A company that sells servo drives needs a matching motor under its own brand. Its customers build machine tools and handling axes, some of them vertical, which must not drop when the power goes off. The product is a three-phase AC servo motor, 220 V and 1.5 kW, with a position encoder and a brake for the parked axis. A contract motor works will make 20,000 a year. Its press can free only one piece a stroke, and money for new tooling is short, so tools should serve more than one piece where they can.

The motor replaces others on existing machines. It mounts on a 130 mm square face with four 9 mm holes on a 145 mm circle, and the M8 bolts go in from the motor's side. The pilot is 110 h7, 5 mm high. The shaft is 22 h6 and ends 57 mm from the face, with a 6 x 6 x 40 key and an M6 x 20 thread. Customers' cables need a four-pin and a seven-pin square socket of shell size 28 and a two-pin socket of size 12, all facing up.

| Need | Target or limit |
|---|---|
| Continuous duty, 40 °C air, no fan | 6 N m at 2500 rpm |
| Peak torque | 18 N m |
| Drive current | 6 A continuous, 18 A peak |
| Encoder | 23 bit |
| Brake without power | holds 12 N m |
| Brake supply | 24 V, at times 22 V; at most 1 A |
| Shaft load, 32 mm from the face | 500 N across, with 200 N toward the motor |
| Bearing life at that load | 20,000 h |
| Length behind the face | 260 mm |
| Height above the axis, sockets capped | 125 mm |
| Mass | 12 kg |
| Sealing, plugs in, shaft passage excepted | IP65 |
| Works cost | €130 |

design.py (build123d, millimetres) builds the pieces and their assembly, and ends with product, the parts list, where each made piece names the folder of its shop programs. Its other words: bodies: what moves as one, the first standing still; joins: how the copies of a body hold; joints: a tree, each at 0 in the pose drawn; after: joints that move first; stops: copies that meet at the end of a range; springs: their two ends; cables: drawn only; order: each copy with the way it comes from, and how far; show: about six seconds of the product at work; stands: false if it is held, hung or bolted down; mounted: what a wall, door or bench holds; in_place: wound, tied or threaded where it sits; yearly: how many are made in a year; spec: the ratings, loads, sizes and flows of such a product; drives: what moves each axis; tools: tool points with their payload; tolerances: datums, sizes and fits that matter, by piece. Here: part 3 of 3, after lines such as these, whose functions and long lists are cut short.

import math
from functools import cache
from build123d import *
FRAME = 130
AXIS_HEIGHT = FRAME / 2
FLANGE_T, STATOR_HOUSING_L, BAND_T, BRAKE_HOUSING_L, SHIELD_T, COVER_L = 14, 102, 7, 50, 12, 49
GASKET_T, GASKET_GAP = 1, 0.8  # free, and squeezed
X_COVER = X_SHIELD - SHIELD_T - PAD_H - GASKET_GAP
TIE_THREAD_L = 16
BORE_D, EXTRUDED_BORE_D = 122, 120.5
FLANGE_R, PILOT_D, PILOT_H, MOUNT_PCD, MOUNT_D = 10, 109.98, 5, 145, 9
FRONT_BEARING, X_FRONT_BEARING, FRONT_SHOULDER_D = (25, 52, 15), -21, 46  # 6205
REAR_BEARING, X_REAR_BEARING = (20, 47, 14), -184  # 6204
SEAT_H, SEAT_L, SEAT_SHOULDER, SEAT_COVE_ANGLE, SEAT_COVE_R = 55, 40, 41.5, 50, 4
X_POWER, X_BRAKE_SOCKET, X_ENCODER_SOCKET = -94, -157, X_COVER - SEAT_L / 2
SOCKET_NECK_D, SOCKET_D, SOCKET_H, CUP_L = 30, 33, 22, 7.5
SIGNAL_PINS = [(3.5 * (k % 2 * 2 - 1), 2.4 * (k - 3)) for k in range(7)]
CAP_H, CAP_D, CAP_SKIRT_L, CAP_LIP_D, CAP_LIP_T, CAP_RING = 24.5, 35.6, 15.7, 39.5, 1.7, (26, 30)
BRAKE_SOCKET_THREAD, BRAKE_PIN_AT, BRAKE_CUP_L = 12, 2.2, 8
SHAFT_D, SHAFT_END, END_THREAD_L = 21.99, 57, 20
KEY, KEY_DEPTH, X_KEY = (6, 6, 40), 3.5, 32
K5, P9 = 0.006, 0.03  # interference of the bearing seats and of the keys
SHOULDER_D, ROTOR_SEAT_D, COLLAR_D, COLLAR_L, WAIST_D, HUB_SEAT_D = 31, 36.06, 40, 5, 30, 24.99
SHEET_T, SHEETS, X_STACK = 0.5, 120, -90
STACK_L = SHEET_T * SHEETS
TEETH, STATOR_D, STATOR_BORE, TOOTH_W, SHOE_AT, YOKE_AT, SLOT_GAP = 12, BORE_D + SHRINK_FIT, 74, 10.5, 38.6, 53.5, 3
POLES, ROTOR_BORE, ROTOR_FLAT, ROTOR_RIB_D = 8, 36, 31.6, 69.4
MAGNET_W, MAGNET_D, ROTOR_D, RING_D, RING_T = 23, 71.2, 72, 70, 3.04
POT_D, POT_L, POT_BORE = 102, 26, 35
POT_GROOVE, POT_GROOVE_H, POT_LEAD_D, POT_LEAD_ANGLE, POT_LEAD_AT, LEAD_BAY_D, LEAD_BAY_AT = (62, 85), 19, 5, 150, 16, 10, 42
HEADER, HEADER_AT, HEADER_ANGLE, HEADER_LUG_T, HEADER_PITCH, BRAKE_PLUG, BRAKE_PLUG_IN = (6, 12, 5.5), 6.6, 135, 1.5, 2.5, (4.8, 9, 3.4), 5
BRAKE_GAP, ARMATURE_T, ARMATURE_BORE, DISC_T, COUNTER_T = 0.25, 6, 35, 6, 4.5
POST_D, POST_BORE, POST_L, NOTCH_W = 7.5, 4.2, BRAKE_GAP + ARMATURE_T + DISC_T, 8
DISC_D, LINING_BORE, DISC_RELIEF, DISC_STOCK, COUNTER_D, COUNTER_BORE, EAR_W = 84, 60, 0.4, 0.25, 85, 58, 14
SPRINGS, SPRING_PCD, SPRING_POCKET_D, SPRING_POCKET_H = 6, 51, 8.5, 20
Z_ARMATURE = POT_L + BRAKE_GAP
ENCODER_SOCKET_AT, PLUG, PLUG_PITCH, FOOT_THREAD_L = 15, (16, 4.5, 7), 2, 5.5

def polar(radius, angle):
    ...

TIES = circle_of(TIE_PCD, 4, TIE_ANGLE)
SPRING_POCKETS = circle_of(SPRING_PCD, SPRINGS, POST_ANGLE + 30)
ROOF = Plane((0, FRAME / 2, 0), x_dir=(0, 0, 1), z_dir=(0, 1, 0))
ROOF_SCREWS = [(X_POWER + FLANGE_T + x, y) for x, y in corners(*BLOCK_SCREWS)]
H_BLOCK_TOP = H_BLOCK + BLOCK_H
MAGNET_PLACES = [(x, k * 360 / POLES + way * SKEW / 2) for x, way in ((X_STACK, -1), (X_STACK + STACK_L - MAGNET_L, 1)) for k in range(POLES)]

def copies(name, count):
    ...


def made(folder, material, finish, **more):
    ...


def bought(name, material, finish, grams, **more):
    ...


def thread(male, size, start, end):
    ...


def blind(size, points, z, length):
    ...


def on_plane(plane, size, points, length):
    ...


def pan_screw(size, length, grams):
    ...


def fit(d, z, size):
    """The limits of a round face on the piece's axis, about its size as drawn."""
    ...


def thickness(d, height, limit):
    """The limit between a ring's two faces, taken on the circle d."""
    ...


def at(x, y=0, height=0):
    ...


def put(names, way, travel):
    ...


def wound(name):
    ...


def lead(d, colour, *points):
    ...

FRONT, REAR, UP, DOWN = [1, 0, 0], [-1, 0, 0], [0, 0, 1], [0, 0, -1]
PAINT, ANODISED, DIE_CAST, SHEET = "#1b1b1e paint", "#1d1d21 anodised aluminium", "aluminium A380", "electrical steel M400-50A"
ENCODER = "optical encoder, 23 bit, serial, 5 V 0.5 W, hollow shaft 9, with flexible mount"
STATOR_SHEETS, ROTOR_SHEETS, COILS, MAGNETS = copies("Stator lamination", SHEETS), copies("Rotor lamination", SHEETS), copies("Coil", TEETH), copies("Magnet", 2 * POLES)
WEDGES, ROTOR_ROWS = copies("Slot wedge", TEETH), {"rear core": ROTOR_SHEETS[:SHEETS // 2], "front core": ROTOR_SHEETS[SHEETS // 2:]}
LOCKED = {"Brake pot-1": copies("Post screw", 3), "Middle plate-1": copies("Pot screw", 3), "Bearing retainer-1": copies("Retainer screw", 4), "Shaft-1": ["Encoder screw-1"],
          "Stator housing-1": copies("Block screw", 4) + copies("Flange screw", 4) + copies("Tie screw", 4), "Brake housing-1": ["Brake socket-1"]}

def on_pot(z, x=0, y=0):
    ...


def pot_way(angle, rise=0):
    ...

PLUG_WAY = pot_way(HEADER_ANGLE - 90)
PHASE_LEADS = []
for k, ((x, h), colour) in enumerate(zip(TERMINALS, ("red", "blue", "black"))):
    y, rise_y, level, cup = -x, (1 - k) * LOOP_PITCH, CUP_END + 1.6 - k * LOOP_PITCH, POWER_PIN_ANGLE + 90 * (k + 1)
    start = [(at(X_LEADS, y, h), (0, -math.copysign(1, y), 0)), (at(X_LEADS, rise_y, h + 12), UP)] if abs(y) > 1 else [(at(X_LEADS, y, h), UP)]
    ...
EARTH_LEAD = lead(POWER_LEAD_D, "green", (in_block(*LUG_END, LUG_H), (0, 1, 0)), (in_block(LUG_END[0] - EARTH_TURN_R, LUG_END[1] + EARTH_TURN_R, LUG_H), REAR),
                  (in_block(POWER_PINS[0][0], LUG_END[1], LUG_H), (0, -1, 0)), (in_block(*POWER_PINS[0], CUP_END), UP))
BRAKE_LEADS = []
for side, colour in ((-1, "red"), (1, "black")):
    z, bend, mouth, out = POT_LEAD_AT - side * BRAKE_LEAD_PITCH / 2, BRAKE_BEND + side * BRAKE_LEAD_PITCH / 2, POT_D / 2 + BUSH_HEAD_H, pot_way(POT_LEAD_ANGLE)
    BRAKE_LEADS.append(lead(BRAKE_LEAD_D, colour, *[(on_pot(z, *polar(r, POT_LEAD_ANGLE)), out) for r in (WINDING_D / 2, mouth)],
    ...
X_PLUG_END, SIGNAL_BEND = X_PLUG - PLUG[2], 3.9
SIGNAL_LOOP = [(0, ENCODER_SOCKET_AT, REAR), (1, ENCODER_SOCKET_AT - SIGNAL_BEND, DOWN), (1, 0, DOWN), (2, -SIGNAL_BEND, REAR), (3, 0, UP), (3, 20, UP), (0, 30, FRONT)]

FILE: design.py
ENCODER_LEADS = [lead(1.1, colour, *[(at(X_PLUG_END - back * SIGNAL_BEND, (k - 3) * PLUG_PITCH, h), way) for back, h, way in SIGNAL_LOOP],
                      (at(X_ENCODER_SOCKET + x, y, SEAT_H + GASKET_GAP - CUP_L), UP))
                 for k, ((x, y), colour) in enumerate(zip(SIGNAL_PINS, ("red", "black", "blue", "white", "brown", "orange", "grey")))]

product = {
    "name": "AC servo motor 130, 1.5 kW, with holding brake",
    "yearly": 20000,
    "pieces": {
        "Front flange": made("front_flange", DIE_CAST, PAINT),
        "Stator housing": made("stator_housing", "aluminium 6063-T6", ANODISED,
                               threads=blind(6, TIES, 0, -TIE_THREAD_L) + blind(6, TIES, -STATOR_HOUSING_L, TIE_THREAD_L) + on_plane(ROOF, 3, ROOF_SCREWS, 6)),
        "Middle plate": made("middle_plate", DIE_CAST, PAINT),
        "Brake housing": made("brake_housing", "aluminium 6063-T6", ANODISED),
        "Rear shield": made("rear_shield", DIE_CAST, PAINT),
        "Encoder cover": made("encoder_cover", DIE_CAST, PAINT),
        "Power block": made("power_block", DIE_CAST, PAINT),
        "Cover gasket": made("cover_gasket", "rubber NBR", "black rubber"),
        "Block gasket": made("block_gasket", "rubber NBR", "black rubber"),
        "Dust cap": made("dust_cap", "rubber NBR", "black rubber"),
        "Stator lamination": made("stator_lamination", SHEET, "steel"),
        "Insulator": made("insulator", "PA6-GF30 V0", "#d9cf9a plastic"),
        "Slot wedge": made("slot_wedge", "PA6-GF30 V0", "#d9cf9a plastic"),
        "Ring board": made("ring_board", "FR4", "green plastic"),
        "Shaft": made("shaft", "steel C45", "steel"),
        # a motor die takes the rotor sheet out of the stator sheet's bore; this press frees one piece a stroke, so it has its own strip
        "Rotor lamination": made("rotor_lamination", SHEET, "steel"),
        "Balance ring": made("balance_ring", "brass C260", "brass"),
        "Bearing retainer": made("bearing_retainer", "mild steel S235", "zinc steel"),
        "Brake pot": made("brake_pot", "mild steel S235", "zinc steel"),
        "Bobbin": made("bobbin", "PA6-GF30", "#d9cf9a plastic"),
        "Brake spring": made("brake_spring", "spring steel", "blackened steel"),
        "Armature": made("armature", "mild steel S235", "phosphated steel"),
        "Friction disc": made("friction_disc", "bakelite", "#3a3028 plastic"),  # a brake lining of fibres and fillers in phenolic resin
        "Counter plate": made("counter_plate", "mild steel S235", "phosphated steel"),
        "Post": made("post", "free-cutting steel 11SMnPb30", "blackened steel"),
        "Brake hub": made("brake_hub", "steel C45", "blackened steel"),
        "Coil": bought("enamelled copper wire 0.95, class F, 36 turns wound on the tooth, dipped in varnish", "copper", "copper", 41),
        "Brake coil": bought("enamelled copper wire 0.38, class F, 830 turns wound on the bobbin and taped, 24 V 20 W", "copper", "copper", 195),
        "Potting": bought("epoxy potting resin, class F", "epoxy resin", "black plastic", 10),
        "Magnet": bought("NdFeB N38SH loaf magnet 30 x 23 x 4, nickel-plated", "NdFeB", "nickel", 17.5),
        "Rotor band": bought("aramid cord in epoxy, wound 0.4 thick", "aramid cord", "#c9b45a plastic", 7),
        # both bearings are sealed and greased for life (2RZ, C3)
        "Front bearing inner": {"bought": "BEARING 6205"},
        "Front bearing outer": {"bought": "BEARING 6205"},
        "Rear bearing inner": {"bought": "BEARING 6204"},
        "Rear bearing outer": {"bought": "BEARING 6204"},
        "Wave spring": bought("wave spring washer 46 x 39 x 0.5, free height 3.2, 150 N", "spring steel", "blackened steel", 1.9, flexible=True),
        "Shim": bought("shim ring DIN 988 37 x 47 x 0.5", "steel", "steel", 2.5),
        "Circlip": bought("circlip DIN 471 25 x 1.2", "spring steel", "blackened steel", 2, flexible=True),
        "Lip seal": bought("rotary shaft seal 25 x 40 x 7 NBR", "rubber NBR", "black rubber", 8),
        "O-ring": {"bought": "ORING 119x1.5", "material": "rubber NBR"},
        "Socket O-ring": {"bought": "ORING 12x1", "material": "rubber NBR"},
        "Bonded seal": bought("bonded seal M4, 4.1 x 7 x 1, self-centring, steel with an NBR lip", "steel", "zinc steel", 0.2),
        "Grommet": bought("silicone lead bushing for a 13 hole, bore 10.5", "silicone rubber", "black rubber", 0.7),
        "Lead bush": bought("silicone lead bushing for a 5 hole, two bores 1.4", "silicone rubber", "black rubber", 0.15),
        "Stator pin": bought("slotted spring pin ISO 8752 4 x 6", "spring steel", "blackened steel", 0.35),
        "Shaft key": bought("parallel key DIN 6885 A 6 x 6 x 40", "steel C45", "steel", 11),
        "Hub key": bought("parallel key DIN 6885 A 8 x 7 x 14", "steel C45", "steel", 5),
        "Encoder body": bought(ENCODER, "aluminium", "aluminium", 75),
        "Encoder hub": bought(ENCODER, "stainless steel", "steel", 19),
        "Encoder flexure": bought(ENCODER, "stainless spring steel 301", "stainless steel", 3.5),
        "Encoder plug": bought("keyed crimp plug, 7 ways, pitch 2", "PA6", "white plastic", 0.5),
        "Brake header": bought("keyed crimp receptacle with fixing lug, 2 ways, pitch 2.5, 3 A", "PA6", "white plastic", 0.6),
        "Brake plug": bought("keyed crimp plug, 2 ways, pitch 2.5, 3 A", "PA6", "white plastic", 0.3),
        "Power socket": bought("flange socket YD28, 4 pins, 500 V 25 A, earth pin bridged to the shell", "zinc", "#161618 paint", 52),
        "Encoder socket": bought("flange socket YD28, 7 pins, 250 V 10 A", "zinc", "#161618 paint", 48),
        "Brake socket": bought("panel socket XS12, 2 pins, 125 V 5 A", "brass", "nickel", 8, threads=[thread(True, BRAKE_SOCKET_THREAD, (0, 0, 0), (0, 0, -5))]),
        "Earth lug": bought("ring terminal M4, tinned, 1 mm2", "copper", "tin", 0.6),
        "Tie screw": {"bought": "ISO4762 M6x75", "finish": "zinc steel"},
        "Flange screw": {"bought": "ISO4762 M6x20", "finish": "zinc steel"},
        "Retainer screw": {"bought": "ISO4762 M4x25", "finish": "zinc steel"},
        "Post screw": {"bought": "ISO4762 M4x25"},
        "Pot screw": {"bought": "ISO4762 M4x35"},
        "Block screw": {"bought": "ISO4762 M3x8"},
        "Encoder screw": {"bought": "ISO4762 M4x12"},
        "Cover screw": pan_screw(3, 16, 1.4),
        "Socket screw": pan_screw(3, 10, 1.1),
        "Flexure screw": pan_screw(3, 6, 0.9),
        "Header screw": pan_screw(3, 6, 0.9),
        "Earth screw": pan_screw(4, 8, 2),
    },
    "bodies": {
        "frame": ["Front flange-1"],
        # the friction disc also floats along the hub's teeth, by up to the brake's gap
        "rotor": ["Shaft-1", "Shaft key-1", *ROTOR_SHEETS, *MAGNETS, "Rotor band-1", *copies("Balance ring", 2), *copies("Circlip", 2), "Front bearing inner-1",
                  "Rear bearing inner-1", "Brake hub-1", "Hub key-1", "Friction disc-1", "Encoder hub-1", "Encoder screw-1"],
        "armature": ["Armature-1"],
    },
    "joins": [
        # shrunk in: at 180 C the housing is 0.28 larger than the core
        *[[sheet, "Stator housing-1", "press"] for sheet in STATOR_SHEETS],
        ["Stator pin-1", "Stator housing-1", "press"], ["Grommet-1", "Power block-1", "press"],
        *[[sheet, following, "weld"] for sheet, following in zip(STATOR_SHEETS, STATOR_SHEETS[1:])],
        *[[sheet, following, "press"] for row in ROTOR_ROWS.values() for sheet, following in zip(row, row[1:])],  # by their dimples
        *[[sheet, "Shaft-1", "press"] for sheet in ROTOR_SHEETS],  # shrunk on at 320 C
        *[[ring, "Shaft-1", "press"] for ring in copies("Balance ring", 2)],  # shrunk on at 180 C
        # each magnet is glued to all the sheets under it
        *[[magnet, ROTOR_SHEETS[SHEETS // 4 + k // POLES * SHEETS // 2], "glue"] for k, magnet in enumerate(MAGNETS)],
        *[["Rotor band-1", magnet, "glue"] for magnet in MAGNETS],
        ["Balance ring-1", ROTOR_SHEETS[0], "glue"], ["Balance ring-2", ROTOR_SHEETS[-1], "glue"],
        *[[coil, "Ring board-1", "solder"] for coil in COILS],
        *[[wedge, coil, "glue"] for wedge, coil in zip(WEDGES, COILS)],  # by the stator's dip in varnish
        ["Front bearing inner-1", "Shaft-1", "press"], ["Rear bearing inner-1", "Shaft-1", "press"], ["Lip seal-1", "Front flange-1", "press"],
        ["Shaft key-1", "Shaft-1", "press"], ["Hub key-1", "Shaft-1", "press"],
        ["Circlip-1", "Shaft-1", "snap"], ["Circlip-2", "Shaft-1", "snap"],
        ["Brake coil-1", "Bobbin-1", "linked"], *[["Potting-1", piece, "glue"] for piece in ("Brake pot-1", "Bobbin-1", "Brake coil-1")], ["Lead bush-1", "Brake pot-1", "press"],
        ["Encoder plug-1", "Encoder body-1", "press"], ["Brake plug-1", "Brake header-1", "press"],  # friction locks, undone by hand
        *[[screw, piece, "glue"] for piece, screws in LOCKED.items() for screw in screws],  # medium-strength threadlocker, which a key undoes
        ["Dust cap-1", "Power socket-1", "press"], ["Dust cap-2", "Encoder socket-1", "press"],  # pushed on by hand over a bead; the gasket end is clamped
    ],
    "joints": [
        {"name": "shaft", "type": "hinge", "on": "frame", "moves": "rotor", "at": at(0), "axis": FRONT, "after": {"brake": BRAKE_GAP}},
        {"name": "brake", "type": "slide", "on": "frame", "moves": "armature", "at": on_pot(Z_ARMATURE), "axis": FRONT, "range": [0, BRAKE_GAP]},
    ],
    "stops": [{"joint": "brake", "at": 0, "between": ["Armature-1", "Friction disc-1"]}, {"joint": "brake", "at": BRAKE_GAP, "between": ["Armature-1", "Brake pot-1"]}],
    "springs": [{"copy": name, "from": ["frame", on_pot(POT_L - SPRING_POCKET_H, *place)], "to": ["armature", on_pot(Z_ARMATURE, *place)]}
                for name, place in zip(copies("Brake spring", SPRINGS), SPRING_POCKETS)],
    "drives": [
        {"joint": "shaft", "by": [COILS[0], MAGNETS[0]], "rated": 6, "peak": 18, "speed": 2500 * 6, "brake": True},  # all twelve coils and sixteen magnets
        {"joint": "brake", "by": ["Brake coil-1", "Armature-1"], "rated": 1300, "peak": 1600, "speed": 2.5},
    ],
    "tools": [{"on": "Shaft-1", "at": at(X_KEY), "payload_kg": 50}],
    # Rails, all from the cabinet, which has the fuses and the overload trip, and whose stop button takes the drive's torque off and drops the brake relay:
    #   220 V three-phase from the servo drive, 6 A rated, 18 A peak: power socket (1 earth, 2 U, 3 V, 4 W), leads of 1 mm2, ring board, coils in star
    #   24 V 0.83 A through the drive's brake relay, which has the varistor: brake socket (1 plus, 2 minus), leads of 0.5 mm2, brake plug, header, brake coil
    #   5 V 0.1 A from the drive's encoder input: encoder socket (5 V, 0 V, data pair, battery pair, shield), leads of 0.14 mm2, encoder plug
    #   earth: pin 1 with its bridge to the socket's shell, lug and its own screw, the block's land, the bare roof, and from there through the machined joint faces and the screws
    "cables": [*PHASE_LEADS, EARTH_LEAD, *BRAKE_LEADS, *ENCODER_LEADS],
    # The M6 screws are tightened crosswise to 5 N m; the socket screws until the gasket under the socket is squeezed from 1 to 0.8.
    "order": [
        {"group": "stator", "steps": [
            {"put": [STATOR_SHEETS[0]]}, *[put(sheet, FRONT, 5) for sheet in STATOR_SHEETS[1:]],
            put("Insulator-1", FRONT, 35), put("Insulator-2", REAR, 35), *[wound(coil) for coil in COILS], put(WEDGES, FRONT, 80), put("Ring board-1", REAR, 10)]},
        *[{"group": name, "steps": [{"put": [row[0]]}, *[put(sheet, FRONT, 5) for sheet in row[1:]]]} for name, row in ROTOR_ROWS.items()],
        # the retainer is screwed on in the open
        {"group": "front", "steps": [
            {"put": ["Front flange-1"]}, put(["Front bearing inner-1", "Front bearing outer-1"], REAR, 20), put("Bearing retainer-1", REAR, 10),
            put(copies("Bonded seal", 4), FRONT, 10), put(copies("Retainer screw", 4), FRONT, 35), put("O-ring-1", REAR, 15)]},
        {"group": "wound housing", "steps": [{"put": ["Stator housing-1"]}, put("Stator pin-1", UP, 10), put("@stator", FRONT, 100)]},

        {"group": "plate", "steps": [{"put": ["Middle plate-1"]}, put("O-ring-2", FRONT, 10), put("O-ring-3", REAR, 10)]},
        {"group": "coil", "steps": [{"put": ["Bobbin-1"]}, wound("Brake coil-1")]},
        {"group": "brake", "steps": [
            {"put": ["Brake pot-1"]}, put("@coil", REAR, 25), put("Lead bush-1", pot_way(POT_LEAD_ANGLE), 10), {"put": ["Potting-1"], "in_place": "poured"},
            put(copies("Brake spring", SPRINGS), REAR, 25), put(copies("Post", 3), REAR, 10), put("Armature-1", REAR, 20), put("Friction disc-1", REAR, 15),
            put("Counter plate-1", REAR, 10), put(copies("Post screw", 3), REAR, 30), put("Brake header-1", REAR, 10), put("Header screw-1", REAR, 15)]},
        # the socket is screwed into the empty housing; its leads and plug pass through the hole and turn with it
        {"group": "brake housing", "steps": [{"put": ["Brake housing-1"]}, put("Socket O-ring-1", UP, 5), put("Brake socket-1", UP, 15)]},
        {"group": "rear", "steps": [{"put": ["Rear shield-1"]}, put("O-ring-4", FRONT, 10), put("Shim-1", FRONT, 25), put("Wave spring-1", FRONT, 25)]},
        {"group": "encoder", "steps": [{"put": ["Encoder body-1", "Encoder hub-1", "Encoder flexure-1"]}]},
        # each cap hangs aside on its strap while its socket goes in, and is pushed on last
        {"group": "cover", "steps": [{"put": ["Encoder cover-1"]}, put("Dust cap-2", UP, 10), put("Encoder socket-1", UP, 35), put(copies("Socket screw", 8)[4:], UP, 30)]},
        # the motor is built round its shaft, which the nest holds: each bearing is pressed on against the shaft's other end
        {"put": ["Shaft-1"]}, put("Balance ring-1", FRONT, 155), put("@rear core", FRONT, 150), put("@front core", FRONT, 120), put("Balance ring-2", FRONT, 95),
        *[put(magnet, [0, *polar(1, angle)], 10) for magnet, (_, angle) in zip(MAGNETS, MAGNET_PLACES)], wound("Rotor band-1"),
        # the flange is pressed on by a sleeve through the seal's seat, on to the bearing's inner ring
        put("@front", FRONT, 85), put("Circlip-1", FRONT, 70),
        # the stator runs on guides over the rotor, against the magnets' pull
        put("@wound housing", REAR, 210), put(copies("Flange screw", 4), FRONT, 30),
        put("@plate", REAR, 110), {"put": ["Hub key-1"], "path": [[0, 0, 10], [-65, 0, 0]]}, put("@brake", REAR, 95), put(copies("Pot screw", 3), REAR, 70),
        # with the brake released, the hub is meshed with the disc by hand and in view; then the bearing is pressed on, with the shaft's end on the anvil
        put("Brake hub-1", REAR, 60), put("Circlip-2", REAR, 50), put(["Rear bearing inner-1", "Rear bearing outer-1"], REAR, 45),
        put("@brake housing", REAR, 95), {"put": ["Brake plug-1"], "path": [[(BRAKE_PLUG_IN + 1) * v for v in PLUG_WAY], [-50, 0, 0]]},
        put("@rear", REAR, 50), put(copies("Tie screw", 4), REAR, 85),
        put("Lip seal-1", FRONT, 65),  # over a sleeve that covers the keyway and the shoulder
        put("Block gasket-1", UP, 10), put("Power block-1", UP, 10), put(copies("Block screw", 4), UP, 30),
        put("Grommet-1", UP, 35), put("Earth lug-1", UP, 25), put("Earth screw-1", UP, 30),
        put("Dust cap-1", UP, 10), put("Power socket-1", UP, 35), put(copies("Socket screw", 4), UP, 30),
        put("@encoder", REAR, 25), put("Encoder screw-1", REAR, 25), put(copies("Flexure screw", 2), REAR, 35),
        put("Cover gasket-1", REAR, 45), put("Encoder plug-1", REAR, 10), put("@cover", REAR, 45), put(copies("Cover screw", 4), REAR, 55),
        put("Shaft key-1", UP, 10),
    ],
    "show": [
        {"move": {"brake": BRAKE_GAP}, "seconds": 0.4}, {"move": {"shaft": 1080}, "seconds": 2.2}, {"move": {"shaft": 990}, "seconds": 0.7},
        {"move": {"shaft": 900}, "seconds": 0.7}, {"move": {"shaft": 0}, "seconds": 1.8}, {"move": {"brake": 0}, "seconds": 0.4},
    ],
    "tolerances": {
        "Front flange": {"features": [fit(PILOT_D, PILOT_H / 2, [-0.015, 0.02])]},  # 110 h7
        "Shaft": {"features": [fit(SHAFT_D, X_KEY, [-0.003, 0.01]),  # 22 h6
                               *[fit(d + K5, x + width / 2, [-0.004, 0.005]) for (d, _, width), x in ((FRONT_BEARING, X_FRONT_BEARING), (REAR_BEARING, X_REAR_BEARING))],  # k5
                               fit(ROTOR_SEAT_D, X_STACK + STACK_L / 2, "js5")]},
        # the shrink fits
        "Rotor lamination": {"features": [fit(ROTOR_BORE, SHEET_T / 2, [-0.035, 0.035])]},
        "Balance ring": {"features": [fit(ROTOR_BORE, RING_T / 2, "H7")]},
        "Stator lamination": {"features": [fit(STATOR_D, SHEET_T / 2, [-0.04, 0.07])]},
        "Stator housing": {"features": [fit(BORE_D, -STATOR_HOUSING_L / 2, "H7")]},
        # these three set the brake's gap
        "Post": thickness((POST_D + POST_BORE) / 2, POST_L, 0.02),
        "Friction disc": thickness((DISC_D + LINING_BORE) / 2, DISC_T, 0.02),
        "Armature": thickness((DISC_D + LINING_BORE) / 2, ARMATURE_T, 0.01),
    },
    "stands": False,
    "mounted": ["Front flange-1"],
    "spec": {
        "size": [SHAFT_END + COVER_L - X_COVER, FRAME, AXIS_HEIGHT + H_BLOCK_TOP + CAP_H],
        "grams": 10500,
        "volts": 220, "watts": 1500, "ip": 65,  # with the plugs in their sockets
        "mates": [["Front flange-1", f"PCD {MOUNT_PCD}"], ["Shaft-1", "M6"]],
        "loads": [{"on": "Shaft-1", "newtons": 500, "way": [0, 0, -1], "at": at(X_KEY)}, {"on": "Shaft-1", "newtons": 200, "way": REAR, "at": at(SHAFT_END)},
                  {"joint": "shaft", "newton_metres": 18}],
    },
}
